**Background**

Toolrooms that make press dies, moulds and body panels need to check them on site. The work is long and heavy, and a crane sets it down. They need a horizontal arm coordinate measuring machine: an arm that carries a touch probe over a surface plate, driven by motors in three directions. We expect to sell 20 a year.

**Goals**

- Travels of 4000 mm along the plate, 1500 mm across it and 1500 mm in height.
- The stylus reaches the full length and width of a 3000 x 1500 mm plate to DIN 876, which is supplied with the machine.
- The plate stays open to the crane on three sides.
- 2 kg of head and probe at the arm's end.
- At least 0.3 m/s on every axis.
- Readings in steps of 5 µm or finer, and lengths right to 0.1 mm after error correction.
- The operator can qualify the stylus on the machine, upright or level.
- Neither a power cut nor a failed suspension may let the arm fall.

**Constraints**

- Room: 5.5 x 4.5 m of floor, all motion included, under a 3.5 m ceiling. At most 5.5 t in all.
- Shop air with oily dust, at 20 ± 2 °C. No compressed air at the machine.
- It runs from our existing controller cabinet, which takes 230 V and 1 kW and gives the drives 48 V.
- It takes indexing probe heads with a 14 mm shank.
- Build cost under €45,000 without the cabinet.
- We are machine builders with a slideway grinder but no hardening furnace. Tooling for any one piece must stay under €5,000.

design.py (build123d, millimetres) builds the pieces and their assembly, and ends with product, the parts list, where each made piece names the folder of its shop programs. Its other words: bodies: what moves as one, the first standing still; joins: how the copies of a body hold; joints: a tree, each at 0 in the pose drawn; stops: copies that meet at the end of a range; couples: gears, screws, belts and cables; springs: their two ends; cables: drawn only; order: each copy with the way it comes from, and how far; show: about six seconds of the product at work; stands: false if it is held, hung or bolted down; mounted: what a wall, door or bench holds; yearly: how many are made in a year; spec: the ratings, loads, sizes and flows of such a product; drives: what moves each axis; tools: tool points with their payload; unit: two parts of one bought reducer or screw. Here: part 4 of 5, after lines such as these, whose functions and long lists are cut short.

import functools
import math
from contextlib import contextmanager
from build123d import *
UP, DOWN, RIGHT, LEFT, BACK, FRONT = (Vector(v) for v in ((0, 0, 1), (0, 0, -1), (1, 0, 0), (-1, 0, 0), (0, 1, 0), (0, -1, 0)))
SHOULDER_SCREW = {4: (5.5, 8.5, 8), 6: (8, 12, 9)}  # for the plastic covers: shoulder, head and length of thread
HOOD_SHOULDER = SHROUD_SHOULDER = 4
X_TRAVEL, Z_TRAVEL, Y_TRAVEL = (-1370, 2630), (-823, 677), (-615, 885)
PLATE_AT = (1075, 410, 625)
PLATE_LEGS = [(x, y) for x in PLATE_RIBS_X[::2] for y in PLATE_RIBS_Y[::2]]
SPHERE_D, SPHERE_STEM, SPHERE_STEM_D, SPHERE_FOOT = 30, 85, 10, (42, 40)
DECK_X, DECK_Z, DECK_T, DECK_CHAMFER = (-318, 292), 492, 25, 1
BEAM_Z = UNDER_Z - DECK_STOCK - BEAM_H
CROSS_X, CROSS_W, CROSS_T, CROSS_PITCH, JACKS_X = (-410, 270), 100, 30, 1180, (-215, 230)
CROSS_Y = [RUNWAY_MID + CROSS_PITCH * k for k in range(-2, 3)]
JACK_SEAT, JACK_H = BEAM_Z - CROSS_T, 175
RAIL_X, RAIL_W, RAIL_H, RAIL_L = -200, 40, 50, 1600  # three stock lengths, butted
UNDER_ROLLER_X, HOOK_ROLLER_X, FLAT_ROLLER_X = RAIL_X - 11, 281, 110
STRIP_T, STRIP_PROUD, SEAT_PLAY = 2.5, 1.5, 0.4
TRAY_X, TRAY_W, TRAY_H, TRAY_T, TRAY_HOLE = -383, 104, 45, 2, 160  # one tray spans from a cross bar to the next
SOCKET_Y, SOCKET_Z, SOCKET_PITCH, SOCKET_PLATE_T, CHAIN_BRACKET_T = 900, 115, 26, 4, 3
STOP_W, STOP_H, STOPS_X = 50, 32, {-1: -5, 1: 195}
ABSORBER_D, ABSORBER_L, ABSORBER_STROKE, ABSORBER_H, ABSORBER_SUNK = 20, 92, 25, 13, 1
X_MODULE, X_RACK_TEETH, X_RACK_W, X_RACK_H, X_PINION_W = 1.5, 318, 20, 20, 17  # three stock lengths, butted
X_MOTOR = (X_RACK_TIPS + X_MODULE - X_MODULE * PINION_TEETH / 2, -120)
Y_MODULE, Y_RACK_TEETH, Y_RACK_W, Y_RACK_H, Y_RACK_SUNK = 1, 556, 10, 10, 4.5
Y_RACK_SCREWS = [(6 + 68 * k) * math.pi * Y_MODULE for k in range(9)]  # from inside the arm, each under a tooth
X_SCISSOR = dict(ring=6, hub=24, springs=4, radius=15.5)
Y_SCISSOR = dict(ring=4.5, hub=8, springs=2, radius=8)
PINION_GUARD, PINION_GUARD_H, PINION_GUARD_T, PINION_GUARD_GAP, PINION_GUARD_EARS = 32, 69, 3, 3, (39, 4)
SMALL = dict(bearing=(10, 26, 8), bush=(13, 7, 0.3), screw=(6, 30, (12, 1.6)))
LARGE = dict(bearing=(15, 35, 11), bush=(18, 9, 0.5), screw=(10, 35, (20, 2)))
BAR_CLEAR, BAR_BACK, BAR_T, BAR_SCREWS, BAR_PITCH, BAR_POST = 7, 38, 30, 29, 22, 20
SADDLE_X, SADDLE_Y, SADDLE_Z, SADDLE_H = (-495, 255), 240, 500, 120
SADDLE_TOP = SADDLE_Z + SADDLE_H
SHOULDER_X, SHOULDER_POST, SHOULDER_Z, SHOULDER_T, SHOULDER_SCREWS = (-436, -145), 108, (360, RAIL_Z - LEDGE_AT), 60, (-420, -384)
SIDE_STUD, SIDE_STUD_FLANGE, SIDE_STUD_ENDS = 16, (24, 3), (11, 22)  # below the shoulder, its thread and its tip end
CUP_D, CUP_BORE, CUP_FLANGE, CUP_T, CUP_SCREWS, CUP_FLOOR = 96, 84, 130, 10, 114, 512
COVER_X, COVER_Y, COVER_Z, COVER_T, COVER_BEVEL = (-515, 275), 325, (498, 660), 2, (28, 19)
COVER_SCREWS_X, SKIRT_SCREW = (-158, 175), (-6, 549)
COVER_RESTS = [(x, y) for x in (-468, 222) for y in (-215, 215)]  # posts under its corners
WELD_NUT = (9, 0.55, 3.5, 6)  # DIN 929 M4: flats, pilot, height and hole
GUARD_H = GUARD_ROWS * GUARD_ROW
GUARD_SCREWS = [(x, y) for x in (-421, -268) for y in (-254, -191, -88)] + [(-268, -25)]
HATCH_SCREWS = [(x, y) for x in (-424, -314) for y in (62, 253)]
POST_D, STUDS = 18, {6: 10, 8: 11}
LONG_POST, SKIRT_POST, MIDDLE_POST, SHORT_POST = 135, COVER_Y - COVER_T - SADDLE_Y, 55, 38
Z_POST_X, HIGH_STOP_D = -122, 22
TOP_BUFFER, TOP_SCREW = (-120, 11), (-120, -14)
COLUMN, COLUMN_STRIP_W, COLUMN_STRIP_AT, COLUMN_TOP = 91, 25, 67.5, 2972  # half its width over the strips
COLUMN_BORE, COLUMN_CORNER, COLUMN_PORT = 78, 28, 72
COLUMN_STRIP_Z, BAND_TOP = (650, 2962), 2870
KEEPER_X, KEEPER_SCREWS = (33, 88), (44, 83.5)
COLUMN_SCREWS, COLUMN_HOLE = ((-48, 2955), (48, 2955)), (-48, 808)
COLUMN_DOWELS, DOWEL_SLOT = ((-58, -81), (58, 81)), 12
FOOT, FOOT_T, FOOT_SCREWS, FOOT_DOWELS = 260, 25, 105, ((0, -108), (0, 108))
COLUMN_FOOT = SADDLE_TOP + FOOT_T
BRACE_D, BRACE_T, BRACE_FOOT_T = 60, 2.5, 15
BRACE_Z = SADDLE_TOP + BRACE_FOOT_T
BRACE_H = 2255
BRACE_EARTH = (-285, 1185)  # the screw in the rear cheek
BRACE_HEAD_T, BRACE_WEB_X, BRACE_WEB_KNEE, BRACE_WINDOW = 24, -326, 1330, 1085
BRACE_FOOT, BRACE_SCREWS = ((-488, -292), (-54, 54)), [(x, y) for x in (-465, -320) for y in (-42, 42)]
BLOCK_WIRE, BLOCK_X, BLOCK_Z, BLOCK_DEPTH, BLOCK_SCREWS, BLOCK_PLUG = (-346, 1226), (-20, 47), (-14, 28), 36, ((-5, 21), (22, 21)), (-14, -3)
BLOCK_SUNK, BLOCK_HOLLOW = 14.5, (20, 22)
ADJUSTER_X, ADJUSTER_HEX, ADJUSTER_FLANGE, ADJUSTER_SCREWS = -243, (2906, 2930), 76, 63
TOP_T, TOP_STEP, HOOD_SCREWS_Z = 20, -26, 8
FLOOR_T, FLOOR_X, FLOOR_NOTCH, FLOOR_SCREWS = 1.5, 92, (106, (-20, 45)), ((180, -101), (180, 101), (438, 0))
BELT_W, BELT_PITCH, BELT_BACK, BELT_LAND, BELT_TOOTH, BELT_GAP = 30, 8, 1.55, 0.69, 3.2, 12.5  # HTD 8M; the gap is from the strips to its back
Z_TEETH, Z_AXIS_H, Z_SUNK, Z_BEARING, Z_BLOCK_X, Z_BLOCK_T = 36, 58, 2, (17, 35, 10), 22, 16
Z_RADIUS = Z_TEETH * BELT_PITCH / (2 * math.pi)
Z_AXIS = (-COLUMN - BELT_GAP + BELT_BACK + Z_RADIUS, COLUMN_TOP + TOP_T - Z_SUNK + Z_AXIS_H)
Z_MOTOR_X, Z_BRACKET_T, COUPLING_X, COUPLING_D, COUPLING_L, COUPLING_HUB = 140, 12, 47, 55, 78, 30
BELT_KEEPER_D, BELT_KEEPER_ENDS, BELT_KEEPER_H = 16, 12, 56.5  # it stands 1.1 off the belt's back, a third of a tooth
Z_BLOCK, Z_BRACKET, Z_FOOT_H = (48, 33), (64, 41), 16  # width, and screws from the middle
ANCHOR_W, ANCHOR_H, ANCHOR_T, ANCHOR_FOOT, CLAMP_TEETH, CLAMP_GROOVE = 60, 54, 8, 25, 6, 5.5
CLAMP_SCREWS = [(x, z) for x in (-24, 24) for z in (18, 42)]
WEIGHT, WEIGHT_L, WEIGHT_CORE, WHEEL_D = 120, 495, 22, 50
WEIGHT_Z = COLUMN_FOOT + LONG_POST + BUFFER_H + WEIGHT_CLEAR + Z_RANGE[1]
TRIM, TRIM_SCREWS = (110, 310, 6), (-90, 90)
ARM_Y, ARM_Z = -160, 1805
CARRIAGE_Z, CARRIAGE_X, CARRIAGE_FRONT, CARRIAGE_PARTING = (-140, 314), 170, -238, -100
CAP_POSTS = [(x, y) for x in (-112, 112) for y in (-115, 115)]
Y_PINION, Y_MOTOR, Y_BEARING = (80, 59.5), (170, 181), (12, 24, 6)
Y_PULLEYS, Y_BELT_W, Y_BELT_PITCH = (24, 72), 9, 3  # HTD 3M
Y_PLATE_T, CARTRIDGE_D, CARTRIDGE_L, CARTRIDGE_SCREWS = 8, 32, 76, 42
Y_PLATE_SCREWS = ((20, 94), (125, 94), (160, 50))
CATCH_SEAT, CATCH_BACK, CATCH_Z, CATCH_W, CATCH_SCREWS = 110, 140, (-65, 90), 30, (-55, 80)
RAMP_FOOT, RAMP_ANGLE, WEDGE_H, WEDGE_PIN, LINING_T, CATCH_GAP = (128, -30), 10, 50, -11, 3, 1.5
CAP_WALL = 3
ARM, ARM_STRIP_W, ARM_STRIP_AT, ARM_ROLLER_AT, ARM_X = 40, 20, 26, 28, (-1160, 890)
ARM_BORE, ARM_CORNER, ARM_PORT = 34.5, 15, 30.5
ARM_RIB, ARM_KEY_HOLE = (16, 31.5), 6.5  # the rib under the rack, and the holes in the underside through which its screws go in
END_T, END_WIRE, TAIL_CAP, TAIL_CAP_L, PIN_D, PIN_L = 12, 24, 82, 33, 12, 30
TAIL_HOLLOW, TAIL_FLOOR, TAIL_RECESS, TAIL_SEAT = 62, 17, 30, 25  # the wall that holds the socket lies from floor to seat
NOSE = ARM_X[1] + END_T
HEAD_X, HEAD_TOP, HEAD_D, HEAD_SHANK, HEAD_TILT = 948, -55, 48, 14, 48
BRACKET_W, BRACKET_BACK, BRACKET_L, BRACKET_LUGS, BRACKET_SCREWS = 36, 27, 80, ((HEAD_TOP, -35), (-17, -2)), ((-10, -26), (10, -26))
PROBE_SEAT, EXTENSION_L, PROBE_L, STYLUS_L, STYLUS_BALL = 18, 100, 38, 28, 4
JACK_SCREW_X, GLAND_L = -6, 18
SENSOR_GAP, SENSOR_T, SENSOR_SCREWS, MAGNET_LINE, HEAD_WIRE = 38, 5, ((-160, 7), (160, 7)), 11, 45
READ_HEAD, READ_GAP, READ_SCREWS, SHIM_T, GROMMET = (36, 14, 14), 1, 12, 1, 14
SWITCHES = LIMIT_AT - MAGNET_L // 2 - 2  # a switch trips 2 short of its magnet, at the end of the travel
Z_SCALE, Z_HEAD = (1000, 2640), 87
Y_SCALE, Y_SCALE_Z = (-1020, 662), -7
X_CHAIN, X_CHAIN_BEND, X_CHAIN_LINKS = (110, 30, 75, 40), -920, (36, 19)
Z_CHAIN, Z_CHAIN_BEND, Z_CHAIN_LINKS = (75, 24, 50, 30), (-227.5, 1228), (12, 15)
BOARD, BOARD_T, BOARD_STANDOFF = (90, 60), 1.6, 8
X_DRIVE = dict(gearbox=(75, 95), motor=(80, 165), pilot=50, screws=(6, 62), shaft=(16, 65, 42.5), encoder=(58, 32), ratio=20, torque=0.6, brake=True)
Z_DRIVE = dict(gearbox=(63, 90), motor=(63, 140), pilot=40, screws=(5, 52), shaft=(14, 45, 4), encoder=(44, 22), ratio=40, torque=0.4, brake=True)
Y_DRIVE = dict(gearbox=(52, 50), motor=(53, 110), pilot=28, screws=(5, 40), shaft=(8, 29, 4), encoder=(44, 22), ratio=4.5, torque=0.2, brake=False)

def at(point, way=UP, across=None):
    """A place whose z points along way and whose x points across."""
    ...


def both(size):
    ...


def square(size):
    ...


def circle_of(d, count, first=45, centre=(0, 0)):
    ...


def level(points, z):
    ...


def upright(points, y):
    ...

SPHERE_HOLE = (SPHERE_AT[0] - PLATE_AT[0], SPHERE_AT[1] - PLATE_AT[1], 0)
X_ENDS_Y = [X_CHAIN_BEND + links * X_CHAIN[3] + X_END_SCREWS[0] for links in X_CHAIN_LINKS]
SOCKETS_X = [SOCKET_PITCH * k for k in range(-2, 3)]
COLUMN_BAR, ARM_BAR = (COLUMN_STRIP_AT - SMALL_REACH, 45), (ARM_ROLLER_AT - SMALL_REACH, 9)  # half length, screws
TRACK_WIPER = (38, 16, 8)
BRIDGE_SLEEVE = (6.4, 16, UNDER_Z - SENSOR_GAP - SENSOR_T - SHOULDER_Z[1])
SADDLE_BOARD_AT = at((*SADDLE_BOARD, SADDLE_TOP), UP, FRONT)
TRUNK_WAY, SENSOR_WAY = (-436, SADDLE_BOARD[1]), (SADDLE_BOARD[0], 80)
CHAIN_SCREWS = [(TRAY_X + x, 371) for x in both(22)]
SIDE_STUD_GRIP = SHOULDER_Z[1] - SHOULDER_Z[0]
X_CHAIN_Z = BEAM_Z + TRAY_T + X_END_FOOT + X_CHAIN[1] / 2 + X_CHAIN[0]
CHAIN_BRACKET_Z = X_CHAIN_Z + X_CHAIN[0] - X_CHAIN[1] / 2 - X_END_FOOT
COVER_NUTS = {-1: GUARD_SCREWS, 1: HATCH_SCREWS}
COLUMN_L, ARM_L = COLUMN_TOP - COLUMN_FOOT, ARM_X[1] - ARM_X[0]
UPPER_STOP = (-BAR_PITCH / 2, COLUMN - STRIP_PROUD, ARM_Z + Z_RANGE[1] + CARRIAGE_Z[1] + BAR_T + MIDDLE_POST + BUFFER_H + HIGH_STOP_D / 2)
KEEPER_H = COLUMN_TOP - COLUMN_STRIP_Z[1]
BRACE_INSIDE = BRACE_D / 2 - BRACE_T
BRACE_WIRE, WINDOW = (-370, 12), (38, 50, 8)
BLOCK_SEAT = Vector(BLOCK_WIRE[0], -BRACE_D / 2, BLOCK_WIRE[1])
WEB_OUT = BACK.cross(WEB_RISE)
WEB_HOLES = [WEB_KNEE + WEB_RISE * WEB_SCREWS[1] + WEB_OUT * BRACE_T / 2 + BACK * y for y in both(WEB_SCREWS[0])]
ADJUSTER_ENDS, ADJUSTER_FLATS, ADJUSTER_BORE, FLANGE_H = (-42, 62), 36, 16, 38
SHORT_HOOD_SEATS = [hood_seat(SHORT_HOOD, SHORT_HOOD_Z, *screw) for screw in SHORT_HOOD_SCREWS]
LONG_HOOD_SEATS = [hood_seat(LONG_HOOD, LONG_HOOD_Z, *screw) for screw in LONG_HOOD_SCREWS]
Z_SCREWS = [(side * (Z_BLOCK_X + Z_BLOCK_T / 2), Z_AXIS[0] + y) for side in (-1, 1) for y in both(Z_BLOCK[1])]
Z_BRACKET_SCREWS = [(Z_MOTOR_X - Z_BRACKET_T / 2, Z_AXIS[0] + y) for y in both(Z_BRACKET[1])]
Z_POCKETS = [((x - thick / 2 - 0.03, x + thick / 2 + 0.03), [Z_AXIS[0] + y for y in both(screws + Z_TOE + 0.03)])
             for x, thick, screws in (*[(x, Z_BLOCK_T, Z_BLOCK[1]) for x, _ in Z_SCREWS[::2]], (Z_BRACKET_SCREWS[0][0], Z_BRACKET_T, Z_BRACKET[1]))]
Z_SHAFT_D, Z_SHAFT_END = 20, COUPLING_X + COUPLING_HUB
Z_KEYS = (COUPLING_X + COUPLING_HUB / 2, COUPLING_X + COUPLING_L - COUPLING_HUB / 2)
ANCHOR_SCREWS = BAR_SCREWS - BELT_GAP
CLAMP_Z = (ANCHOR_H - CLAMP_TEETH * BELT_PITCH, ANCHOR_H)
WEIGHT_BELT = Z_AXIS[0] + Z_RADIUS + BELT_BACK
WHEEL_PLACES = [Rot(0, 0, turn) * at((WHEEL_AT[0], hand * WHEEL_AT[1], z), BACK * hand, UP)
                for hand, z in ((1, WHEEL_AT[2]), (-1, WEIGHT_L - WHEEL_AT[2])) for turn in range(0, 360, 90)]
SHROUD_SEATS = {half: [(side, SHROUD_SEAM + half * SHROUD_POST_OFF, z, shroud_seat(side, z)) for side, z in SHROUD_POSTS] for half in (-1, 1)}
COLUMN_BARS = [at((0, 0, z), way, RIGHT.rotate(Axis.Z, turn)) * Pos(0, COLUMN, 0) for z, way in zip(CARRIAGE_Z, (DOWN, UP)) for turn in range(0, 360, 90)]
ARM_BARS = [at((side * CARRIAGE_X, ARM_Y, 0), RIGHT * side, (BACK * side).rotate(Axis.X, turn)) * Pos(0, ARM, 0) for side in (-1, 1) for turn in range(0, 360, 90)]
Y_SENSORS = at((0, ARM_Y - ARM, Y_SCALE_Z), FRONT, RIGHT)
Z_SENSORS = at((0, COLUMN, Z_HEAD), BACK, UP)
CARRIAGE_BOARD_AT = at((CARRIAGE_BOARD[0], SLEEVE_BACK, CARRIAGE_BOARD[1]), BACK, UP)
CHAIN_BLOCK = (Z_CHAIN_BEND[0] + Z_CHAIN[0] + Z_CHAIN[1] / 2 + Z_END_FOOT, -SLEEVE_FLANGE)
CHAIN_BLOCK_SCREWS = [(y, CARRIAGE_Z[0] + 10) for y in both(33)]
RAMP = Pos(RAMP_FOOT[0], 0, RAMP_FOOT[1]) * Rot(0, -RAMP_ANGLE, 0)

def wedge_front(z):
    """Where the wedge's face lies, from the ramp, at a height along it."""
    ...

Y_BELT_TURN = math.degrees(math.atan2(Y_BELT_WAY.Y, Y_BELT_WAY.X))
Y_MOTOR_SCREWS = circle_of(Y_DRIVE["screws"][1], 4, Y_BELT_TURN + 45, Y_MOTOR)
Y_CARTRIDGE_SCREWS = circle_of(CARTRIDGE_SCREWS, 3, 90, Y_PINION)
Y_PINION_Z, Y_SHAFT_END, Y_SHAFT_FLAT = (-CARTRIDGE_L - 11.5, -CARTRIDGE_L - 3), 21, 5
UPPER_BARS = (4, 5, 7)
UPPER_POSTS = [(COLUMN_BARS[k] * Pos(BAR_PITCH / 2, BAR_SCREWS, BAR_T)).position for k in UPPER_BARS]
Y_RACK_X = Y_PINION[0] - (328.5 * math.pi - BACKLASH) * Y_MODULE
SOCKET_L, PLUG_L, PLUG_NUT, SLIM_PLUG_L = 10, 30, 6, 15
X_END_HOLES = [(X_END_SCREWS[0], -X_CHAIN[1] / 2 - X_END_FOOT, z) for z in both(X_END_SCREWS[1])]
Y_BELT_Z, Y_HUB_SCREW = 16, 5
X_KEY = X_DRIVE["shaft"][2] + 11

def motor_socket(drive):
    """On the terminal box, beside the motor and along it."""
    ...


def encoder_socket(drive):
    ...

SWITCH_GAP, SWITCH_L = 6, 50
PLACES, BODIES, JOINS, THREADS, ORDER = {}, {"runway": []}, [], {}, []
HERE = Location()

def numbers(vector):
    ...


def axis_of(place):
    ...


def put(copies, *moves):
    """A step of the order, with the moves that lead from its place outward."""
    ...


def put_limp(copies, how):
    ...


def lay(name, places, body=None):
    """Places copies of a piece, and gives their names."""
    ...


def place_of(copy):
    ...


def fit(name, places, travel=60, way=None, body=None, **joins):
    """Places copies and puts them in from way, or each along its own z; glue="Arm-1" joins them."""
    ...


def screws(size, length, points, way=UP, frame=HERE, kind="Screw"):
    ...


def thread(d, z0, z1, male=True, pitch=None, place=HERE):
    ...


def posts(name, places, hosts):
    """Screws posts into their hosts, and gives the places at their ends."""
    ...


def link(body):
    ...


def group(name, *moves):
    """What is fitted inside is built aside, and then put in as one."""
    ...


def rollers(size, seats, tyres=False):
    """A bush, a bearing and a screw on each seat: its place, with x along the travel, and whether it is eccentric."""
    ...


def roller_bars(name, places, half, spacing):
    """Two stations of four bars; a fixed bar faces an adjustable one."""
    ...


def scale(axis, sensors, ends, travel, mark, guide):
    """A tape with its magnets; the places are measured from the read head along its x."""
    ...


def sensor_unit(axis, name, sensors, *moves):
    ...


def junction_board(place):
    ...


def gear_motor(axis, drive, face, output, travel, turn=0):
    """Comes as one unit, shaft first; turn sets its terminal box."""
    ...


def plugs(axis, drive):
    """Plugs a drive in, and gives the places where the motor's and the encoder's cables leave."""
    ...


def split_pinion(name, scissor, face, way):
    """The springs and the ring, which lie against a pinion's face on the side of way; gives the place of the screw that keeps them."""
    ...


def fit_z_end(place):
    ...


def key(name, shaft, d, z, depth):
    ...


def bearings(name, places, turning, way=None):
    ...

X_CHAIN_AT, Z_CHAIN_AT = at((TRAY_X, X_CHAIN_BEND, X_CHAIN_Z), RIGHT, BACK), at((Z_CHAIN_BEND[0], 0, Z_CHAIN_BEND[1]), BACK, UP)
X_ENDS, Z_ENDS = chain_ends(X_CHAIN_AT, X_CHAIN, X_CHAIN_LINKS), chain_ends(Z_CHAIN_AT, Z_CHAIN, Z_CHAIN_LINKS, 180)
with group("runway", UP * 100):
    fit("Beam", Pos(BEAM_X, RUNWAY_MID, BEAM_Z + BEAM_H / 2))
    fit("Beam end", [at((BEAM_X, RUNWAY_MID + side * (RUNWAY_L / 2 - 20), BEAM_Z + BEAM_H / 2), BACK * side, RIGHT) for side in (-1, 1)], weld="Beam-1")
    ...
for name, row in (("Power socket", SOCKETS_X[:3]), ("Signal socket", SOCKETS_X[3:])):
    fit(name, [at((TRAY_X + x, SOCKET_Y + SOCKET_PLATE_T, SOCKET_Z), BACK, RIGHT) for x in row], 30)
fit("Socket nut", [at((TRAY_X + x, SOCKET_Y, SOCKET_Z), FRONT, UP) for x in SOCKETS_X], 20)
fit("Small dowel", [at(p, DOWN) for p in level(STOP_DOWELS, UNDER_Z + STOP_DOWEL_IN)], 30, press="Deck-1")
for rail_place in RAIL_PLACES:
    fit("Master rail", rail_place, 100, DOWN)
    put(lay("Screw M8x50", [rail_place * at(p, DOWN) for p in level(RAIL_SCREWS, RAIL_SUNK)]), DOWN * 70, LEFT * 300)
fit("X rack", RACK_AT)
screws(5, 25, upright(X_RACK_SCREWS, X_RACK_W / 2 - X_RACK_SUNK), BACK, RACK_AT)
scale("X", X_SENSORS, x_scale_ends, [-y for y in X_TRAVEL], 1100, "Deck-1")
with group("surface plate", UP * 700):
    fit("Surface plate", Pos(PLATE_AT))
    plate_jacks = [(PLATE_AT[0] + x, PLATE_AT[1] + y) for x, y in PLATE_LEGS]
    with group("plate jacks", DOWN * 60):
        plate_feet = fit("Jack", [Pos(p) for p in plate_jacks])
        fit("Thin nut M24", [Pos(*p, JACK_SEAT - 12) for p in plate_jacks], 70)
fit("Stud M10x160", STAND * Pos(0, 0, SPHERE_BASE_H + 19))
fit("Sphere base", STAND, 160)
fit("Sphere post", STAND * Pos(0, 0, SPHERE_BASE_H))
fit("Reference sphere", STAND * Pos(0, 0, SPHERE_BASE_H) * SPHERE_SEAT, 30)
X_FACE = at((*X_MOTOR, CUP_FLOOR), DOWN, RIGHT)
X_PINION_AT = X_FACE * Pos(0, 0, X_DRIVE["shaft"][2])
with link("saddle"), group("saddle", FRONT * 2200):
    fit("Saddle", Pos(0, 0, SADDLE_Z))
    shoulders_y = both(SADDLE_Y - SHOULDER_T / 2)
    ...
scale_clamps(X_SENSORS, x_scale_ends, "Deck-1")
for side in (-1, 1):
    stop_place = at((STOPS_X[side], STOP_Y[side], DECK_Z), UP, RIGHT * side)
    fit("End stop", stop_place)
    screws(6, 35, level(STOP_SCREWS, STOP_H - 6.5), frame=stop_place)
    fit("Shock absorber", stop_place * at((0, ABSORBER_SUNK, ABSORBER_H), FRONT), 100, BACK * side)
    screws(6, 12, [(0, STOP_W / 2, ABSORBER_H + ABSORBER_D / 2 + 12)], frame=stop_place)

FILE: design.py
with link("saddle"):
    with group("X drive", UP * 200):
        fit("Motor cup", Pos(*X_MOTOR, CUP_FLOOR))
        gear_motor("X", X_DRIVE, X_FACE, "X pinion", 180, 180)
        screws(6, 20, level(circle_of(X_DRIVE["screws"][1], 4), CUP_T), frame=X_FACE)
        with link("X pinion"):
            key("Small key", X_FACE, X_DRIVE["shaft"][0], X_KEY, 3)
            fit("X pinion", X_PINION_AT, 30)
            fit("Thread lock washer screw M6x16", split_pinion("X pinion ring", X_SCISSOR, X_PINION_AT * Pos(0, 0, X_PINION_W), UP), 26)
    screws(6, 30, level(circle_of(CUP_SCREWS, 4, centre=X_MOTOR), SADDLE_TOP + CUP_T), kind="Washer screw")
    guard_place = Pos(*X_MOTOR, CUP_FLOOR - CUP_T)
    put(lay("Pinion guard", guard_place), LEFT * 60, DOWN * 20, LEFT * 200)
    screws(4, 12, [(0, y, -PINION_GUARD_EARS[1]) for y in both(PINION_GUARD_EARS[0])], DOWN, guard_place, "Thread lock screw")
    fit("Chain bracket", Pos(TRAY_X, SHOULDER_T - SADDLE_Y, CHAIN_BRACKET_Z), way=BACK)
    screws(5, 12, upright(CHAIN_SCREWS, SHOULDER_T - SADDLE_Y + CHAIN_BRACKET_T), BACK, kind="Thread lock screw")
    junction_board(SADDLE_BOARD_AT)

    # Column
    fit("Dowel", [Pos(*p, SADDLE_TOP - 20) for p in FOOT_DOWELS], 30, press="Saddle-1")
    with group("column", UP * 60):
        fit("Foot plate", Pos(0, 0, SADDLE_TOP))
        low_buffer, _ = fit("Buffer", posts("Low stop", [Pos(Z_POST_X, 0, COLUMN_FOOT)], "Foot plate-1") + posts("Long post", [Pos(0, 0, COLUMN_FOOT)], "Foot plate-1"), 20)
        with group("column with strips", UP * 180):
            fit("Column", Pos(0, 0, COLUMN_FOOT))
            fit("Small dowel", [at((*p, COLUMN_FOOT + 10), DOWN) for p in COLUMN_DOWELS], 20, press="Column-1")
            strip_middle = sum(COLUMN_STRIP_Z) / 2
            fit("Column strip", [Rot(0, 0, turn) * at((COLUMN - STRIP_T, y, strip_middle), RIGHT, UP) for turn in range(0, 360, 90) for y in both(COLUMN_STRIP_AT)], glue="Column-1")
            fit("Column band", at((0, COLUMN - STRIP_T, (COLUMN_STRIP_Z[0] + BAND_TOP) / 2), BACK, UP), glue="Column-1")
            z_head = ARM_Z + Z_HEAD
            scale("Z", Pos(0, 0, ARM_Z) * Z_SENSORS, [z - z_head for z in Z_SCALE], Z_TRAVEL, 2285 - z_head, "Column band-1")
        screws(12, 40, level(square(COLUMN_PORT), SADDLE_TOP + 13), DOWN)
    screws(16, 40, level(square(FOOT_SCREWS), COLUMN_FOOT - 8))


def belt_grip(place):
    fit("Belt anchor", place, 70)
    screws(6, 16, [(x, ANCHOR_SCREWS, ANCHOR_T) for x in both(BAR_PITCH / 2)], frame=place)
    inward = -Plane(place).y_dir
    fit("Belt end", place, 30, inward)
    fit("Belt clamp", place, 30, inward)
    screws(5, 16, upright(CLAMP_SCREWS, ANCHOR_T), BACK, place, "Thread lock screw")


# Counterweight
WEIGHT_AT = Pos(0, 0, WEIGHT_Z)
with link("weight"), group("counterweight", UP * (COLUMN_TOP - WEIGHT_Z + 20)):
    fit("Counterweight", WEIGHT_AT)
    rollers("Small", [(WEIGHT_AT * place, False) for place in WHEEL_PLACES], tyres=True)
    trim_place = WEIGHT_AT * at((0, WEIGHT / 2, WEIGHT_L / 2), BACK, LEFT)
    fit("Trim plate", trim_place)
    screws(6, 16, [(0, y, TRIM[2]) for y in TRIM_SCREWS], frame=trim_place)
    belt_grip(WEIGHT_AT * Pos(0, WEIGHT_BELT, WEIGHT_L))

# Carriage
CARRIAGE_AT = Pos(0, 0, ARM_Z)
RAMP_AT = CARRIAGE_AT * RAMP
on_carriage = lambda places: [CARRIAGE_AT * place for place in places]
with link("carriage"):
    with group("carriage", UP * (COLUMN_TOP - ARM_Z + 220)):
        fit("Carriage", CARRIAGE_AT)
        column_bars = roller_bars("Column bar", on_carriage(COLUMN_BARS), *COLUMN_BAR)
        arm_bars = roller_bars("Arm bar", on_carriage(ARM_BARS), *ARM_BAR)
        for name, half, bars, gaps in (("Column wiper", COLUMN, column_bars, (2, 6)), ("Arm wiper", ARM, arm_bars, (3, 7))):
            for gap, station in zip(gaps, (bars[:4], bars[4:])):
                fit(name, place_of(bars[gap]) * Pos(0, -half, BAR_T), glue=[bar for bar in station if bar != bars[gap]])
        arm_buffers = fit("Buffer", posts("Short post", [place_of(bar) * Pos(0, BAR_POST, BAR_T) for bar in arm_bars[3::4]], arm_bars[3::4]), 20)
        belt_grip(CARRIAGE_AT * COLUMN_BARS[6] * Pos(0, BELT_GAP, BAR_T))
        chain_place = CARRIAGE_AT * at((CHAIN_BLOCK[1], 0, CHAIN_BLOCK_SCREWS[0][1]), LEFT, FRONT)
        fit("Chain block", chain_place)
        screws(5, 16, [(y, 0, CHAIN_BLOCK[1] - CHAIN_BLOCK[0]) for y, _ in CHAIN_BLOCK_SCREWS], frame=chain_place)
        fit_z_end(Z_ENDS[1])
        with group("fall catch", RIGHT * 60):
            fit("Catch housing", CARRIAGE_AT)
            fit("Catch pin", RAMP_AT * Pos(WEDGE_PIN, 0, -11), 30, press="Catch housing-1")
            fit("Catch spring", RAMP_AT * Pos(WEDGE_PIN, 0, 0), 65)
            with link("catch"), group("wedge", axis_of(RAMP_AT) * 65, LEFT * 40):
                fit("Catch wedge", RAMP_AT)
                fit("Catch lining", at((RAMP_AT * Pos(wedge_front(WEDGE_H / 2), 0, WEDGE_H / 2)).position, LEFT, UP), glue="Catch wedge-1")
        screws(8, 40, [(CATCH_BACK, 0, z) for z in CATCH_SCREWS], RIGHT, CARRIAGE_AT)
        junction_board(CARRIAGE_AT * CARRIAGE_BOARD_AT)
        lower_ends = posts("Short post", on_carriage([at(p, DOWN) for p in level(CAP_POSTS, CARRIAGE_Z[0])]), "Carriage-1")
        fit("Lower cap", CARRIAGE_AT, 90, DOWN)
        fit("Shoulder screw M6x3", lower_ends, 20)
    sensor_unit("Z", "Sensor bar", CARRIAGE_AT * Z_SENSORS, BACK * 60)
    screws(5, 16, level(SENSOR_SCREWS, SENSOR_GAP + SENSOR_T), frame=CARRIAGE_AT * Z_SENSORS)

# Arm
ARM_AT = at((ARM_X[0], ARM_Y, ARM_Z), RIGHT, BACK)
NOSE_AT, TAIL_AT = ARM_AT * Pos(0, 0, ARM_L), at((ARM_X[0], ARM_Y, ARM_Z), LEFT, BACK)
with link("arm"):
    with group("arm", RIGHT * 1500):
        fit("Arm", ARM_AT)
        fit("Arm strip", [ARM_AT * Rot(0, 0, turn) * at((ARM - STRIP_T, y, ARM_L / 2), RIGHT, UP) for turn in range(0, 360, 90) for y in both(ARM_STRIP_AT)], glue="Arm-1")
        fit("Arm band", ARM_AT * at((STRIP_T - ARM, 0, ARM_L / 2), LEFT, UP), glue="Arm-1")
        fit("Y rack", Pos(Y_RACK_X, ARM_Y, ARM_Z + ARM - Y_RACK_SUNK))
        fit("Thread lock screw M3x8", [at((Y_RACK_X + x, ARM_Y, ARM_Z + ARM_RIB[1]), DOWN) for x in Y_RACK_SCREWS], 2 * ARM + 10)
        scale("Y", CARRIAGE_AT * Y_SENSORS, Y_SCALE, [-x for x in Y_TRAVEL], 303, "Arm band-1")
    nose_plate, tail_plate = fit("End plate", [NOSE_AT, TAIL_AT])
    screws(5, 20, level(square(ARM_PORT), END_T - 5.5), frame=NOSE_AT)
    fit("Cable gland", NOSE_AT * Pos(0, END_WIRE, END_T), 20)
    fit("Tail cap", TAIL_AT * Pos(0, 0, END_T))
    screws(5, 50, level(square(ARM_PORT), END_T + TAIL_CAP_L - 8), frame=TAIL_AT)
    tail_socket = TAIL_AT * Pos(0, 0, END_T + TAIL_SEAT)
    fit("Probe socket", tail_socket, 20)
    posts("Stop pin", [end * at((ARM, 0, END_T / 2), RIGHT, UP) for end in (NOSE_AT, TAIL_AT)], [nose_plate, tail_plate])

# Y drive
Y_PLATE = CARRIAGE_AT * at((0, CARRIAGE_FRONT, 0), FRONT, RIGHT)
Y_SHAFT = Y_PLATE * Pos(*Y_PINION, Y_PLATE_T)
Y_MOTOR_FACE = Y_PLATE * Pos(Y_MOTOR) * Rot(0, 0, Y_BELT_TURN)
with link("carriage"):
    with group("Y drive", FRONT * 220):
        fit("Cartridge", Y_SHAFT)
        bearings("Pinion bearing", [Y_SHAFT * Pos(0, 0, -CARTRIDGE_L), Y_SHAFT * Rot(180, 0, 0)], "Y pinion")
        y_pinion_at = Y_SHAFT * Rot(0, 0, -90)
        with link("Y pinion"):
            fit("Y pinion", y_pinion_at, 120, BACK)
            fit("Thread lock washer screw M4x10", split_pinion("Y pinion ring", Y_SCISSOR, y_pinion_at * Pos(0, 0, Y_PINION_Z[0]), DOWN), 20)
        fit("Drive plate", Y_PLATE)
        screws(4, 16, level(Y_CARTRIDGE_SCREWS, Y_PLATE_T), frame=Y_PLATE)
        gear_motor("Y", Y_DRIVE, Y_MOTOR_FACE, "Y output", 50)
        screws(5, 16, level(Y_MOTOR_SCREWS, Y_PLATE_T), frame=Y_PLATE)
        for name, place, body, tip, length in (("Large pulley", y_pinion_at, "Y pinion", Y_SHAFT_FLAT, 8), ("Small pulley", Y_MOTOR_FACE * Pos(0, 0, Y_PLATE_T), "Y output", Y_DRIVE["shaft"][0] / 2 - 1, 6)):
            with link(body):
                fit(name, place, 40)
                screws(4, length, [(tip + length, 0, Y_HUB_SCREW)], RIGHT, place, "Thread lock set screw")
        put_limp(lay("Y belt", Y_SHAFT * Pos(0, 0, Y_BELT_Z) * Rot(0, 0, Y_BELT_TURN)), "wound")
    screws(5, 20, level(Y_PLATE_SCREWS, Y_PLATE_T), frame=Y_PLATE)
    sensor_unit("Y", "Sensor bar", CARRIAGE_AT * Y_SENSORS, FRONT * 60)
    screws(5, 16, level(SENSOR_SCREWS, SENSOR_GAP + SENSOR_T), frame=CARRIAGE_AT * Y_SENSORS)
    upper_ends = posts("Middle post", on_carriage([Pos(p) for p in UPPER_POSTS]), [column_bars[k] for k in UPPER_BARS])
    y_plugs = plugs("Y", Y_DRIVE)
    high_buffer, = fit("Buffer", posts("Middle post", [place_of(column_bars[4]) * Pos(UPPER_STOP[0], BAR_SCREWS, BAR_T)], column_bars[4]), 20)
    fit("Upper cap", CARRIAGE_AT, COLUMN_TOP - ARM_Z - 230)
    fit("Shoulder screw M6x3", upper_ends, 20)
    posts("Long post", on_carriage([at((end - side * LONG_POST, y, z), RIGHT * side) for half in (-1, 1) for side, y, z, end in SHROUD_SEATS[half]]), "Carriage-1")

# Brace, top plate and Z drive
BRACE_AT, TOP_AT = Pos(0, 0, BRACE_Z), Pos(0, 0, COLUMN_TOP)
Z_SHAFT = at((0, *Z_AXIS), RIGHT, BACK)
Z_FACE = Z_SHAFT * Pos(0, 0, Z_MOTOR_X) * Rot(180, 0, 0)
with link("saddle"):
    posts("High stop", [at(UPPER_STOP, BACK)], "Column-1")
    for side in (-1, 1):
        keeper_place = at((0, STRIP_PROUD - COLUMN, COLUMN_TOP - KEEPER_H / 2), FRONT, RIGHT * side)
        fit("Strip keeper", keeper_place, 20)
        screws(3, 8, [(x, 0, STRIP_PROUD) for x in KEEPER_SCREWS], frame=keeper_place, kind="Button screw")
    screws(6, 12, upright(COLUMN_SCREWS, STRIP_PROUD - COLUMN), FRONT, kind="Button screw")
    with group("brace", LEFT * 400):
        fit("Brace foot", Pos(0, 0, SADDLE_TOP))
        fit("Brace web", BRACE_AT, weld="Brace foot-1")
        fit("Chain shoe", at((BRACE_WEB_X, 0, Z_CHAIN_BEND[1] + Z_CHAIN_LINKS[0] * Z_CHAIN[3]), RIGHT, UP), weld="Brace web-1")
        fit("Front cheek", BRACE_AT, way=FRONT, weld=["Brace foot-1", "Brace web-1"])
        fit("Rear cheek", BRACE_AT, way=BACK, weld=["Brace foot-1", "Brace web-1", "Front cheek-1"])
        fit("Brace head", BRACE_AT * Pos(0, 0, BRACE_H - BRACE_HEAD_T), weld=["Front cheek-1", "Rear cheek-1"])
    screws(4, 8, WEB_HOLES, WEB_OUT, BRACE_AT, "Thread lock button screw")
    screws(10, 35, level(BRACE_SCREWS, BRACE_Z))
    fit_z_end(Z_ENDS[0])
    screws(5, 8, upright([BRACE_EARTH], BRACE_D / 2), BACK, BRACE_AT)
    fit("Thin nut M5", BRACE_AT * at(upright([BRACE_EARTH], BRACE_INSIDE)[0], FRONT), 15)
    fit("Brace grommet", BRACE_AT * at(upright([BRACE_WIRE], BRACE_INSIDE)[0], BACK), 15)
    fit("Brace grommet", BRACE_AT * at(upright([BLOCK_WIRE], -BRACE_INSIDE)[0], FRONT), 15)
    block_place = BRACE_AT * Pos(BLOCK_SEAT)
    fit("Red block", block_place, 40, FRONT)
    screws(3, 25, upright(BLOCK_SCREWS, BLOCK_SUNK - BLOCK_DEPTH), FRONT, block_place, "Thread lock screw")
    block_socket = block_place * at((BLOCK_X[0], *BLOCK_PLUG), LEFT)
    fit("Block socket", block_socket, 20)
    fit("Window grommet", BRACE_AT * at((BRACE_WEB_X - BRACE_T, 0, BRACE_WINDOW), RIGHT, BACK), 15)
    with group("adjuster", UP * 50):
        fit("Adjuster", Pos(ADJUSTER_X, 0, ADJUSTER_HEX[0]))
        fit("Thin nut M24x2", Pos(ADJUSTER_X, 0, BRACE_Z + BRACE_H), 40, DOWN)
    fit("Adjuster flange", TOP_AT * Pos(ADJUSTER_X, 0, 0))
    with group("top plate", UP * 60):
        fit("Top plate", TOP_AT)
        fit("Hood floor", TOP_AT * Pos(0, 0, -FLOOR_T), way=DOWN)
        screws(4, 8, level(FLOOR_SCREWS, -FLOOR_T), DOWN, TOP_AT, "Thread lock button screw")
        fit("Buffer", TOP_AT * at((*TOP_BUFFER, 0), DOWN), 20)
        screws(6, 12, level([TOP_SCREW], 0), DOWN, TOP_AT, "Button screw")
    screws(12, 45, level(square(COLUMN_PORT), TOP_T), frame=TOP_AT)
    screws(6, 30, level(circle_of(ADJUSTER_SCREWS, 3, 0, (ADJUSTER_X, 0)), TOP_T), frame=TOP_AT)
    with group("Z drive", UP * 130):
        with link("Z pulley"):
            fit("Pulley shaft", Z_SHAFT)
            key("Large key", Z_SHAFT, Z_SHAFT_D, 0, 3.5)
            fit("Z pulley", Z_SHAFT, 70, LEFT)
        for side in (-1, 1):
            block_place = Z_SHAFT * Rot(0, 90 - 90 * side, 0) * Pos(0, 0, Z_BLOCK_X)
            bearings("Pulley bearing", [block_place], "Z pulley", RIGHT * side)
            fit("Bearing block", block_place)
        with link("Z pulley"):
            key("Long key", Z_SHAFT, Z_DRIVE["shaft"][0], Z_KEYS[0], 3)
            fit("Coupling", Z_SHAFT * Pos(0, 0, COUPLING_X), 40)
        with group("Z motor", RIGHT * 60):
            fit("Motor bracket", Z_SHAFT * Pos(0, 0, Z_MOTOR_X - Z_BRACKET_T))
            gear_motor("Z", Z_DRIVE, Z_FACE, "Z pulley", 60)
            screws(5, 16, level(circle_of(Z_DRIVE["screws"][1], 4), Z_BRACKET_T - 5.5), frame=Z_FACE)
            with link("Z pulley"):
                key("Long key", Z_SHAFT, Z_DRIVE["shaft"][0], Z_KEYS[1], 3)
    screws(6, 30, level(Z_SCREWS + Z_BRACKET_SCREWS, TOP_T - Z_SUNK + Z_FOOT_H), frame=TOP_AT)
    with link("Z pulley"):
        screws(5, 16, [(Z_DRIVE["shaft"][0] / 2 + 18, 0, z) for z in Z_KEYS], RIGHT, Z_SHAFT, "Thread lock set screw")
    fit("Belt keeper", Z_SHAFT * Pos(0, BELT_KEEPER_H, 0), 30, UP)
    for side in (-1, 1):
        screws(6, 30, [(0, BELT_KEEPER_H, side * (Z_BLOCK_X + Z_BLOCK_T))], UP * side, Z_SHAFT)
    z_plugs, x_plugs = plugs("Z", Z_DRIVE), plugs("X", X_DRIVE)
    for name, hood_seats in (("Short hood", SHORT_HOOD_SEATS), ("Long hood", LONG_HOOD_SEATS)):
        fit(name, TOP_AT, 220)
        fit("Shoulder screw M4x4", [TOP_AT * at(*seat) for seat in hood_seats], 20)

put_limp(lay("X chain", X_CHAIN_AT, "X chain"), "threaded")
put_limp(lay("Z chain", Z_CHAIN_AT, "Z chain"), "threaded")

for body, end, sheet in zip(("runway", "saddle"), X_ENDS, (TRAY_T, CHAIN_BRACKET_T)):
    with link(body):
        fit("X end link", end, 40, BACK)
        screws(5, 12, [Vector(hole) + FRONT * sheet for hole in X_END_HOLES], FRONT, end, "Thread lock screw")

# Covers
with link("carriage"):
    for half, name in ((-1, "Front shroud"), (1, "Rear shroud")):
        fit(name, CARRIAGE_AT, 330, BACK * half)
        fit("Shoulder screw M6x4", on_carriage([at((end, y, z), RIGHT * side) for side, y, z, end in SHROUD_SEATS[half]]), 22)
COVER_AT = Pos(0, 0, COVER_Z[1])
with link("saddle"):
    cover_ends = posts("Short post", [Pos(x, 0, SADDLE_TOP) for x in COVER_SCREWS_X], "Saddle-1")
    posts("Short post", [Pos(*p, SADDLE_TOP) for p in COVER_RESTS], "Saddle-1")
    cover_ends += posts("Skirt post", [at((SKIRT_SCREW[0], side * SADDLE_Y, SKIRT_SCREW[1]), BACK * side) for side in (-1, 1)], "Saddle-1")
    for side, name in ((-1, "Front cover"), (1, "Rear cover")):
        with group(name.lower(), UP * 220, BACK * side * 450):
            cover = fit(name, COVER_AT)
            fit("Weld nut", [COVER_AT * at(p, DOWN) for p in level(COVER_NUTS[side], -COVER_T)], 20, weld=cover)
            felts = [(x, side * (COVER_Y - COVER_T), DECK_Z + TRACK_WIPER[1] / 2) for x in (RAIL_X - 21, RAIL_X + 21, FLAT_ROLLER_X)]
            fit("Track wiper", [at(p, FRONT * side, RIGHT) for p in felts], 20, glue=cover)
    fit("Button screw M6x12", [end * Pos(0, 0, COVER_T) for end in cover_ends], 20)
    fit("Hatch", COVER_AT)
    screws(4, 8, level(HATCH_SCREWS, COVER_T), frame=COVER_AT, kind="Thread lock button screw")
    with group("guard", UP * 230):
        fit("Guard flange", COVER_AT)
        fit("Guard", COVER_AT * Pos(*X_MOTOR, COVER_T) * Rot(0, 0, 90), weld="Guard flange-1")
        fit("Guard lid", COVER_AT * Pos(*X_MOTOR, COVER_T + GUARD_H), weld="Guard-1")
    screws(4, 8, level(GUARD_SCREWS, COVER_T), frame=COVER_AT, kind="Thread lock button screw")

# Probe head and its lead
BRACKET_AT, HEAD_AT = Pos(NOSE, ARM_Y, ARM_Z), Pos(HEAD_X, ARM_Y, ARM_Z + HEAD_TOP)
TILT_AT = HEAD_AT * Pos(0, 0, -HEAD_TILT)
STYLUS_AT = TILT_AT * Pos(0, 0, -PROBE_SEAT - EXTENSION_L - PROBE_L)
with link("arm"):
    fit("Head bracket", BRACKET_AT, way=RIGHT)
    screws(6, 35, [(BRACKET_BACK, y, z) for y, z in BRACKET_SCREWS], RIGHT, BRACKET_AT)
    put(lay("Head mount", HEAD_AT) + lay("Head swivel", HEAD_AT, "head") + lay("Head knuckle", TILT_AT, "probe"), DOWN * 80)
    screws(8, 25, [(HEAD_X - NOSE + HEAD_SHANK / 2 - 0.01 + 25, 0, sum(lug) / 2) for lug in BRACKET_LUGS], RIGHT, BRACKET_AT, "Set screw")
    screws(5, 16, [(JACK_SCREW_X, 0, -ARM - 16)], DOWN, BRACKET_AT, "Thread lock set screw")
    put_limp(lay("Head lead", HERE), "threaded")
with link("probe"):
    fit("Extension bar", TILT_AT * Pos(0, 0, -PROBE_SEAT), 20, DOWN)
    fit("Probe", STYLUS_AT * Pos(0, 0, PROBE_L), 20, DOWN)
    fit("Stylus", STYLUS_AT, 20, DOWN)
put(lay("Straight plug", block_socket * Pos(0, 0, SOCKET_L), "saddle") + lay("Angled plug", tail_socket * Pos(0, 0, SOCKET_L) * Rot(0, 0, 180), "arm") + lay("Coiled lead", HERE, "saddle"), LEFT * 40)


def each(name, piece):
    return [place * piece for place in PLACES[name]]


# ---------------------------------------------------------------- materials and bought parts

YELLOW, LEMON, CREAM, PALE, RED, GREY, BLACK = "#d9a514 paint", "#c9b83c paint", "#e4dfc8 paint", "#d8d6d0 paint", "#8c2030 paint", "#3c3f42 paint", "black plastic"
MILD, SHEET, FREE, ALUMINIUM, EXTRUDED = "mild steel S235", "steel DC01", "free-cutting steel 11SMnPb30", "aluminium 6061-T6", "aluminium 6063-T6"

MADE = [
    ("cast iron", GREY, ["Saddle"]),
    ("aluminium A356", "aluminium", ["Carriage"]),
    ("structural steel S355", GREY, ["Beam"]),
    (MILD, GREY, ["Beam end", "Cross bar", "Chain tray", "Socket plate"]),
    ("wear steel 450 HB", "steel", ["Deck"]),
    (MILD, "steel", ["Sphere post"]),
    (MILD, "blackened steel", ["End stop", "Striker", "Shoulder", "Hook", "Truck", "Foot plate", "Belt anchor", "Belt clamp", "Chain bracket", "Counterweight", "Trim plate",
                               "Strip keeper"]),
    (MILD, CREAM, ["Brace foot", "Brace web", "Brace head", "Chain shoe", "Front cheek", "Rear cheek"]),
    (SHEET, CREAM, ["Front cover", "Rear cover", "Hatch", "Hood floor", "Guard flange"]),
    (SHEET, "#b8a22c paint", ["Guard", "Guard lid"]),
    (FREE, "blackened steel", ["Small bush", "Small eccentric", "Large bush", "Large eccentric", "Eccentric stud", "Stop pin", "High stop", "Adjuster", "Adjuster flange", "Sphere base"]),
    (FREE, PALE, ["Low stop"]),
    ("steel C45", "blackened steel", ["X pinion", "X pinion ring", "Y pinion", "Y pinion ring", "Catch housing", "Catch wedge"]),
    ("steel C45", "steel", ["Y rack", "Pulley shaft"]),
    ("spring steel", "steel", ["Column strip", "Arm strip", "Pinion spring", "Catch spring"]),
    (EXTRUDED, YELLOW, ["Column", "Arm"]),
    (EXTRUDED, "aluminium", ["Column band", "Arm band", "Sensor bar", "Sensor bridge"]),
    (ALUMINIUM, "aluminium", ["Long post", "Skirt post", "Middle post", "Short post", "Column bar", "Arm bar", "Head spacer", "Motor cup", "Bearing block", "Motor bracket",
                              "Belt keeper", "Chain block", "Drive plate", "Cartridge", "End plate", "Head bracket"]),
    (ALUMINIUM, GREY, ["Top plate"]),
    (ALUMINIUM, RED, ["Red block", "Tail cap"]),
    ("ABS", LEMON, ["Front shroud", "Rear shroud"]),
    ("ABS", PALE, ["Upper cap", "Lower cap"]),
    ("ABS", CREAM, ["Short hood", "Long hood"]),
    ("PA12", BLACK, ["Pinion guard"]),
    ("felt", "grey felt", ["Column wiper", "Arm wiper", "Track wiper"]),
    ("FR4", "green plastic", ["Junction board"]),
]
PIECES = {name: {"folder": name.lower().replace(" ", "_"), "material": material, "finish": finish} for material, finish, names in MADE for name in names}


def buy(names, sold_as, finish=None, material=None, grams=None, threads=None):
    for name in [names] if isinstance(names, str) else names:
        words = dict(bought=sold_as, finish=finish, material=material, grams=grams, threads=threads)
        PIECES[name] = {word: value for word, value in words.items() if value}


def holes(size, points, way, depth, pitch=None):
    return [thread(size, 0, -depth, False, pitch, at(point, way)) for point in points]


STANDARDS = {"Screw": "ISO4762", "Thread lock screw": "ISO4762", "Button screw": "ISO7380", "Thread lock button screw": "ISO7380",
             "Set screw": "ISO4026", "Thread lock set screw": "ISO4026", "Thin nut": "ISO4035", "Stud": "ROD"}
for name in PLACES:
    kind, _, size = name.rpartition(" M")
    if kind in STANDARDS:
        buy(name, f"{STANDARDS[kind]} M{size}", "zinc steel" if kind == "Thin nut" else "blackened steel")
for d, length in ((4, HOOD_SHOULDER), (6, CAP_WALL), (6, SHROUD_SHOULDER)):
    buy(f"Shoulder screw M{d}x{length}", f"low-head shoulder screw M{d}, shoulder {SHOULDER_SCREW[d][0]} x {length}", "blackened steel", "steel", threads=[thread(d, 0, -SHOULDER_SCREW[d][2])])
WASHER_SCREWS = {"Washer screw M6x30": SMALL["screw"], "Washer screw M10x35": LARGE["screw"],
                 "Thread lock washer screw M4x10": (4, 10, (14, 1)), "Thread lock washer screw M6x16": (6, 16, (30, 2))}
for name, (d, length, washer) in WASHER_SCREWS.items():
    buy(name, f"cap screw with captive washer, M{d}x{length} 12.9", "blackened steel", "steel", threads=[thread(d, 0, washer[1] - length)])
buy("Dowel", "ISO2338 10x40")
buy("Small dowel", "ISO2338 6x20")
buy("Catch pin", "ISO2338 6x70")
for name, kind in (("Small roller", SMALL), ("Large roller", LARGE)):
    buy(name, "sealed ball-bearing track roller {} x {} x {}, crowned, class P4, selected for a runout of 2 um".format(*kind["bearing"]), "steel", "bearing steel 100Cr6")
buy(["Pinion bearing outer ring", "Pinion bearing inner ring"], "BEARING 6901")
buy(["Pulley bearing outer ring", "Pulley bearing inner ring"], "BEARING 6003")
buy("Wheel hub", "guide wheel 50 x 8, soft polyurethane tyre of 70 Shore A on a ball bearing 6000", "steel", "steel", 19)
buy("Wheel tyre", PIECES["Wheel hub"]["bought"], "orange plastic", "TPU")
buy("Catch lining", "brake lining 50 x 30 x 3, friction 0.45", "dark grey plastic", "bakelite")
buy("Shock absorber", "hydraulic shock absorber M20 x 1.5, stroke 25, 65 J", "blackened steel", "steel", 190, [thread(ABSORBER_D, 0, 8 - ABSORBER_L, pitch=1.5)])
buy("Surface plate", "cast-iron surface plate 3000 x 1500, DIN 876, stress-relieved and planed, on six legs", "steel", "cast iron",
    threads=holes(24, level(PLATE_LEGS, JACK_SEAT - PLATE_AT[2]), DOWN, 48) + holes(10, [SPHERE_HOLE], UP, 24))
buy("Master rail", f"flat guide rail for track rollers {RAIL_W} x {RAIL_H} x {RAIL_L}, hardened to 60 HRC and ground on all sides, drilled for M8, matched for butt joints",
    "steel", "bearing steel 100Cr6")
buy("X rack", f"three ground racks for butt joints, module {X_MODULE}, {X_RACK_W} x {X_RACK_H}, {X_RACK_TEETH} teeth each, quality 6, drilled for M5", "steel", "steel C45")
buy("Spacer sleeve", "spacer sleeve {:g} x {:g} x {:g}".format(*BRIDGE_SLEEVE), "aluminium", ALUMINIUM)
buy("Small key", "parallel key DIN 6885 A 5x5x16", "steel", "steel C45")
buy("Long key", "parallel key DIN 6885 A 5x5x25", "steel", "steel C45")
buy("Large key", "parallel key DIN 6885 A 6x6x25", "steel", "steel C45")
buy("Jack", "levelling jack M24, 40 kN, with a hole for a floor anchor M12", "zinc steel", "steel", threads=[thread(24, 54, JACK_H)])
buy("Buffer", "rubber buffer 20 x 20, M6", "black rubber", "rubber", 12, [thread(6, 0, -STUDS[6])])
buy("Grommet", f"slit cable grommet for a hole of {GROMMET} in a wall of {SENSOR_T}", "black rubber", "rubber NBR")
buy("Brace grommet", f"slit cable grommet for a hole of {GROMMET} in a wall of {BRACE_T}", "black rubber", "rubber NBR")
buy("Window grommet", f"oblong cable grommet {WINDOW[0]} x {WINDOW[1]} for a wall of {BRACE_T}", "black rubber", "rubber NBR")
buy("Head shim", "laminated shim 36 x 14 x 1.5, peeled in layers of 0.05", "brass", "brass C260")
buy("Weld nut", "hexagon weld nut DIN 929 M4", "steel", "steel", threads=[thread(4, -WELD_NUT[1], WELD_NUT[2] - WELD_NUT[1], False)])
buy("Standoff", "hexagon standoff M3 x 8, male and female", "brass", "brass C360", threads=[thread(3, 0, -6), thread(3, 1.5, BOARD_STANDOFF, False)])
buy("Power socket", "keyed panel socket M16, 4 poles and earth, 63 V 16 A", "nickel", "brass C360", 25, [thread(16, 0, -8, pitch=1.5)])
buy("Signal socket", "keyed and screened panel socket M16, 24 poles, 60 V 1 A", "nickel", "brass C360", 25, [thread(16, 0, -8, pitch=1.5)])
buy("Socket nut", "lock nut M16 x 1.5 for a panel socket", "nickel", "brass C360", threads=[thread(16, 0, 2.8, False, 1.5)])
buy("Probe socket", "keyed panel socket M12, 4 poles", "nickel", "brass C360", 12, [thread(12, 0, -8, pitch=1), thread(12, 3, SOCKET_L, pitch=1)])
buy("Block socket", "keyed panel socket M8, 4 poles", "nickel", "brass C360", 6, [thread(8, 0, -8, pitch=1), thread(8, 3, SOCKET_L, pitch=1)])
buy("Coiled lead", "coiled probe lead, 4 cores, with a straight plug M8 and an angled plug M12", "black rubber", "TPU")
buy("Straight plug", PIECES["Coiled lead"]["bought"], "nickel", "brass C360", threads=[thread(8, 0, -PLUG_NUT, False, 1)])
buy("Angled plug", PIECES["Coiled lead"]["bought"], BLACK, "PA6", threads=[thread(12, 0, -PLUG_NUT, False, 1)])
buy("Cable gland", "cable gland M12 x 1.5 that clamps a cable of 3", "nickel", "brass C360", 12, [thread(12, 0, -8, pitch=1.5)])
buy("Motor plug", "keyed power plug M12, 4 poles and earth, 63 V 16 A", BLACK, "PA6", threads=[thread(12, 0, -PLUG_NUT, False, 1)])
buy("Encoder plug", "keyed and screened plug M12, 8 poles", BLACK, "PA6", threads=[thread(12, 0, -PLUG_NUT, False, 1)])
for axis in "XYZ":
    buy(f"{axis} scale", f"gold tape scale, 20 um pitch, self-adhesive, cut for {axis}", "gold", "spring steel")
buy("Scale clamp", "end clamp for tape scale", BLACK, "aluminium 6061-T6")
buy("Limit magnet", "limit magnet 54 long, south pole out", BLACK, "steel")
buy("Reference magnet", "reference mark magnet, north pole out", BLACK, "steel")
buy("Read head", "optical encoder read head with reference pulse, 1 um, 5 V 0.12 A", BLACK, "zinc", 20, holes(3, [(x, 0, READ_HEAD[2]) for x in both(READ_SCREWS)], UP, 8))
buy("Limit switch", "Hall limit switch M8, for a south pole only, 24 V 10 mA, normally closed", "nickel", "brass C360", 15, [thread(8, 0, SWITCH_L, pitch=1)])
for axis, drive, kilograms in (("X", X_DRIVE, (1.5, 2.4, 0.5, 0.9)), ("Z", Z_DRIVE, (1, 1.3, 0.35, 0.45)), ("Y", Y_DRIVE, (0.35, 0.7, 0.12, 0.25))):
    unit = f"DC servomotor 48 V, {drive['torque']} N m at 3000 rpm, with planetary gearbox {drive['ratio']}:1" + ", spring-applied brake 24 V 1 N m" * drive["brake"] + " and encoder"
    size, circle = drive["screws"]
    buy(f"{axis} gearbox", unit, "steel", "steel", 1000 * kilograms[0], holes(size, level(circle_of(circle, 4), 0), UP, 2 * size + 1))
    buy(f"{axis} motor", unit, "black paint", "steel", 1000 * kilograms[1], [thread(12, 2, SOCKET_L, pitch=1, place=motor_socket(drive))])
    buy(f"{axis} output shaft", unit, "steel", "steel", 1000 * kilograms[2], holes(6, [(0, 0, drive["shaft"][1])], UP, 16) if axis == "X" else None)
    buy(f"{axis} armature", unit, "copper", "steel", 1000 * kilograms[3])
    buy(f"{axis} encoder", unit, BLACK, "aluminium 6061-T6", 70, [thread(12, 2, SOCKET_L, pitch=1, place=encoder_socket(drive))])
    if drive["brake"]:
        buy(f"{axis} brake", unit, "zinc steel", "steel", 400)
buy("Z pulley", f"timing pulley HTD 8M, {Z_TEETH} teeth, 30 wide, bore 20 with keyway", "aluminium", ALUMINIUM)
BELT_L = 2 * (Z_AXIS[1] - CLAMP_Z[0]) - sum(place.position.Z for place in PLACES["Belt end"]) + Z_TEETH * BELT_PITCH / 2
buy("Belt end", f"open timing belt HTD 8M, 30 wide, steel cords, {BELT_L:.0f} long: one of its two clamped ends", "black rubber", "TPU")
for name, teeth, hub, bore in (("Large pulley", Y_PULLEYS[1], 30, Y_BEARING[0]), ("Small pulley", Y_PULLEYS[0], 18, Y_DRIVE["shaft"][0])):
    buy(name, f"timing pulley HTD 3M, {teeth} teeth, 9 wide, bore {bore}", "aluminium", ALUMINIUM, threads=holes(4, [(hub / 2, 0, Y_HUB_SCREW)], RIGHT, (hub - bore) / 2))
buy("Y belt", "timing belt HTD 450-3M-9", "black rubber", "rubber CR")
buy("Coupling", "backlash-free jaw coupling 55 x 78, steel hubs, bores 14 with keyway, 60 N m, 120 at most", "steel", "steel C45", 900,
    holes(5, [(COUPLING_D / 2, 0, x - COUPLING_X) for x in Z_KEYS], RIGHT, 18))
buy("X chain", "cable chain 75 x 30, bend radius 110, with end links and strain relief combs", BLACK, "PA6")
buy("Z chain", "cable chain 50 x 24, bend radius 75, with end links and strain relief combs", BLACK, "PA6")
buy("X end link", PIECES["X chain"]["bought"], BLACK, "PA6", threads=holes(5, X_END_HOLES, FRONT, 12))
buy("Z end link", PIECES["Z chain"]["bought"], BLACK, "PA6")
buy("Reference sphere", f"reference sphere {SPHERE_D} on a stem with a round foot, M8", "chrome", "steel", threads=[thread(8, 0, -12)])
for name, grams in (("Head mount", 80), ("Head swivel", 110), ("Head knuckle", 20)):
    buy(name, "manual indexing probe head, 168 positions, with lock lever and coiled lead", BLACK, ALUMINIUM, grams, holes(8, [(0, 0, -PROBE_SEAT)], DOWN, 7) if name == "Head knuckle" else None)
buy("Head lead", PIECES["Head mount"]["bought"], "black rubber", "TPU")
buy("Extension bar", "probe extension bar 100, M8", "aluminium", ALUMINIUM, 25, [thread(8, 0, 5), *holes(8, [(0, 0, -EXTENSION_L)], DOWN, 7)])
buy("Probe", "touch-trigger probe, M8", "stainless steel", "stainless steel 303", 22, [thread(8, 0, 5), *holes(2, [(0, 0, -PROBE_L)], DOWN, 4, 0.4)])
buy("Stylus", "stylus M2 with a ruby ball of 4", "stainless steel", "stainless steel 303", threads=[thread(2, 0, 3, pitch=0.4)])

THREADS["Cross bar"] = holes(24, [(x, 0, CROSS_T) for x in JACKS_X], UP, CROSS_T)
THREADS["End stop"] = holes(ABSORBER_D, [(0, 0, ABSORBER_H)], FRONT, STOP_W, 1.5)
THREADS["Eccentric stud"] = [thread(SIDE_STUD, 4 - SIDE_STUD_GRIP, -SIDE_STUD_GRIP - SIDE_STUD_ENDS[0], pitch=1.5)]
THREADS["Sensor bridge"] = holes(8, [(x, MAGNET_LINE, SENSOR_GAP + SENSOR_T) for x in both(SWITCHES)], UP, SENSOR_T, 1)
THREADS["Adjuster"] = [thread(24, ADJUSTER_ENDS[0], -4, pitch=2), thread(24, ADJUSTER_HEX[1] - ADJUSTER_HEX[0] + 4, ADJUSTER_ENDS[1], pitch=1.5)]
THREADS["Brace head"] = holes(24, [(ADJUSTER_X, 0, BRACE_HEAD_T)], UP, BRACE_HEAD_T, 2)
THREADS["Adjuster flange"] = holes(24, [(0, 0, 0)], UP, FLANGE_H, 1.5)
for name, threads in THREADS.items():
    PIECES[name]["threads"] = threads


# ---------------------------------------------------------------- cables

def cable(d, *points, finish="black rubber"):
    """Each point: its body, its place, and the way in which the cable runs there."""
    return {"d": d, "finish": finish, "through": [[body, numbers(Vector(point)), numbers(Vector(way).normalized())] for body, point, way in points]}


def on(body, *points, shift=(0, 0, 0)):
    return [(body, Vector(point) + Vector(shift), way) for point, way in points]


def on_carriage_at(*points):
    return on("carriage", *points, shift=(0, 0, ARM_Z))


BELT_CORDS = 12


def belt_cord(k):
    """A strand of the Z belt's width, from the carriage over the pulley to the counterweight."""
    d, (y, z), top = BELT_W / BELT_CORDS, Z_AXIS, CLAMP_Z[1] + BELT_PITCH
    x, radius = (k + 0.5) * d - BELT_W / 2, Z_RADIUS - BELT_LAND + d / 2
    over = [("Z pulley" if (k, turn) == (5, 90) else "saddle", Vector(x, y, z) + (FRONT * radius).rotate(Axis.X, -turn), UP.rotate(Axis.X, -turn)) for turn in range(0, 181, 45)]
    return cable(d, ("carriage", (x, y - radius, ARM_Z + CARRIAGE_Z[1] + BAR_T + top), UP), *over, ("weight", (x, y + radius, WEIGHT_Z + WEIGHT_L + top), DOWN))


def x_lane(k):
    """From a socket under the tray through the low chain."""
    x, radius = TRAY_X + 12 * k, X_CHAIN[0]
    low, high = X_CHAIN_Z - radius, X_CHAIN_Z + radius
    return (on("runway", ((TRAY_X + SOCKETS_X[k + 2], SOCKET_Y - 4, SOCKET_Z), FRONT), ((x, CROSS_Y[2] + TRAY_HOLE + 5, BEAM_Z - 8), FRONT + UP), ((x, 720, low), FRONT))
            + on("X chain", ((x, X_CHAIN_BEND, low), FRONT), ((x, X_CHAIN_BEND - radius, X_CHAIN_Z), UP), ((x, X_CHAIN_BEND, high), BACK))
            + on("saddle", ((x, X_ENDS_Y[1], high), BACK), ((x, X_ENDS_Y[1] + 27, high), BACK)))


def z_lane(x, y):
    """Up the brace, through its window, and round the hanging chain."""
    (middle, z), radius, turn = Z_CHAIN_BEND, Z_CHAIN[0], BRACE_Z + BRACE_WINDOW - 30
    return (on("saddle", ((x, y, 500), UP), ((x, y, BRACE_Z + 60), UP), ((middle - radius - 60, y, turn), UP), ((middle - radius - 30, y, turn + 30), RIGHT), ((middle - radius, y, turn), DOWN))
            + on("Z chain", ((middle - radius, y, z), DOWN), ((middle, y, z - radius), RIGHT), ((middle + radius, y, z), UP))
            + on_carriage_at(((middle + radius, y, -95), UP)))


def up_to_hood(y):
    """Up the brace's back, through the adjuster, and behind the pulley to the Z drive."""
    lean = UP + RIGHT * 0.09
    return on("saddle", ((-358, 5 * y, 1720), lean), ((-340, y, 1960), lean), ((ADJUSTER_X - 18, y, 2740), lean), ((ADJUSTER_X, y, 2860), UP), ((ADJUSTER_X, y, 3000), UP),
              ((-200, 10 + 2 * y, 3036), RIGHT), ((0, 30 + 2 * y, 3040), RIGHT))


def into(body, plug):
    return on(body, (plug.position, -axis_of(plug)))


def connector(board, point):
    return (board * Pos(*point, BOARD_STANDOFF + BOARD_T + 6)).position


def to_saddle_board(point, way):
    end = connector(SADDLE_BOARD_AT, point)
    return on("saddle", (end - way * 15 + UP * 15, way), (end, DOWN))


def to_carriage_board(point, way, radius=18):
    end = connector(CARRIAGE_BOARD_AT, point)
    return on_carriage_at((end - way * radius + BACK * (radius + 8), way), (end, FRONT))


def from_read_head(body, sensors):
    return on(body, ((sensors * Pos(READ_HEAD[0] / 2, 0, 8)).position, Plane(sensors).x_dir), ((sensors * Pos(HEAD_WIRE, 0, SENSOR_GAP + 2)).position, axis_of(sensors)))


def from_switch(body, sensors, side):
    return on(body, ((sensors * Pos(side * SWITCHES, MAGNET_LINE, SWITCH_GAP + SWITCH_L)).position, axis_of(sensors)))


def through_saddle(dx, dy):
    return on("saddle", *[((SENSOR_WAY[0] + dx, SENSOR_WAY[1] + dy, z), UP) for z in (520, SADDLE_TOP + 8)])


def round_the_left(z):
    """From the carriage's front to its back, above the arm."""
    return on_carriage_at(((-100, -268, z - 50), UP + LEFT * 0.4), ((-126, -225, z), BACK), ((-126, 110, z), BACK))


def backward(points):
    return [(body, point, -way) for body, point, way in points[::-1]]
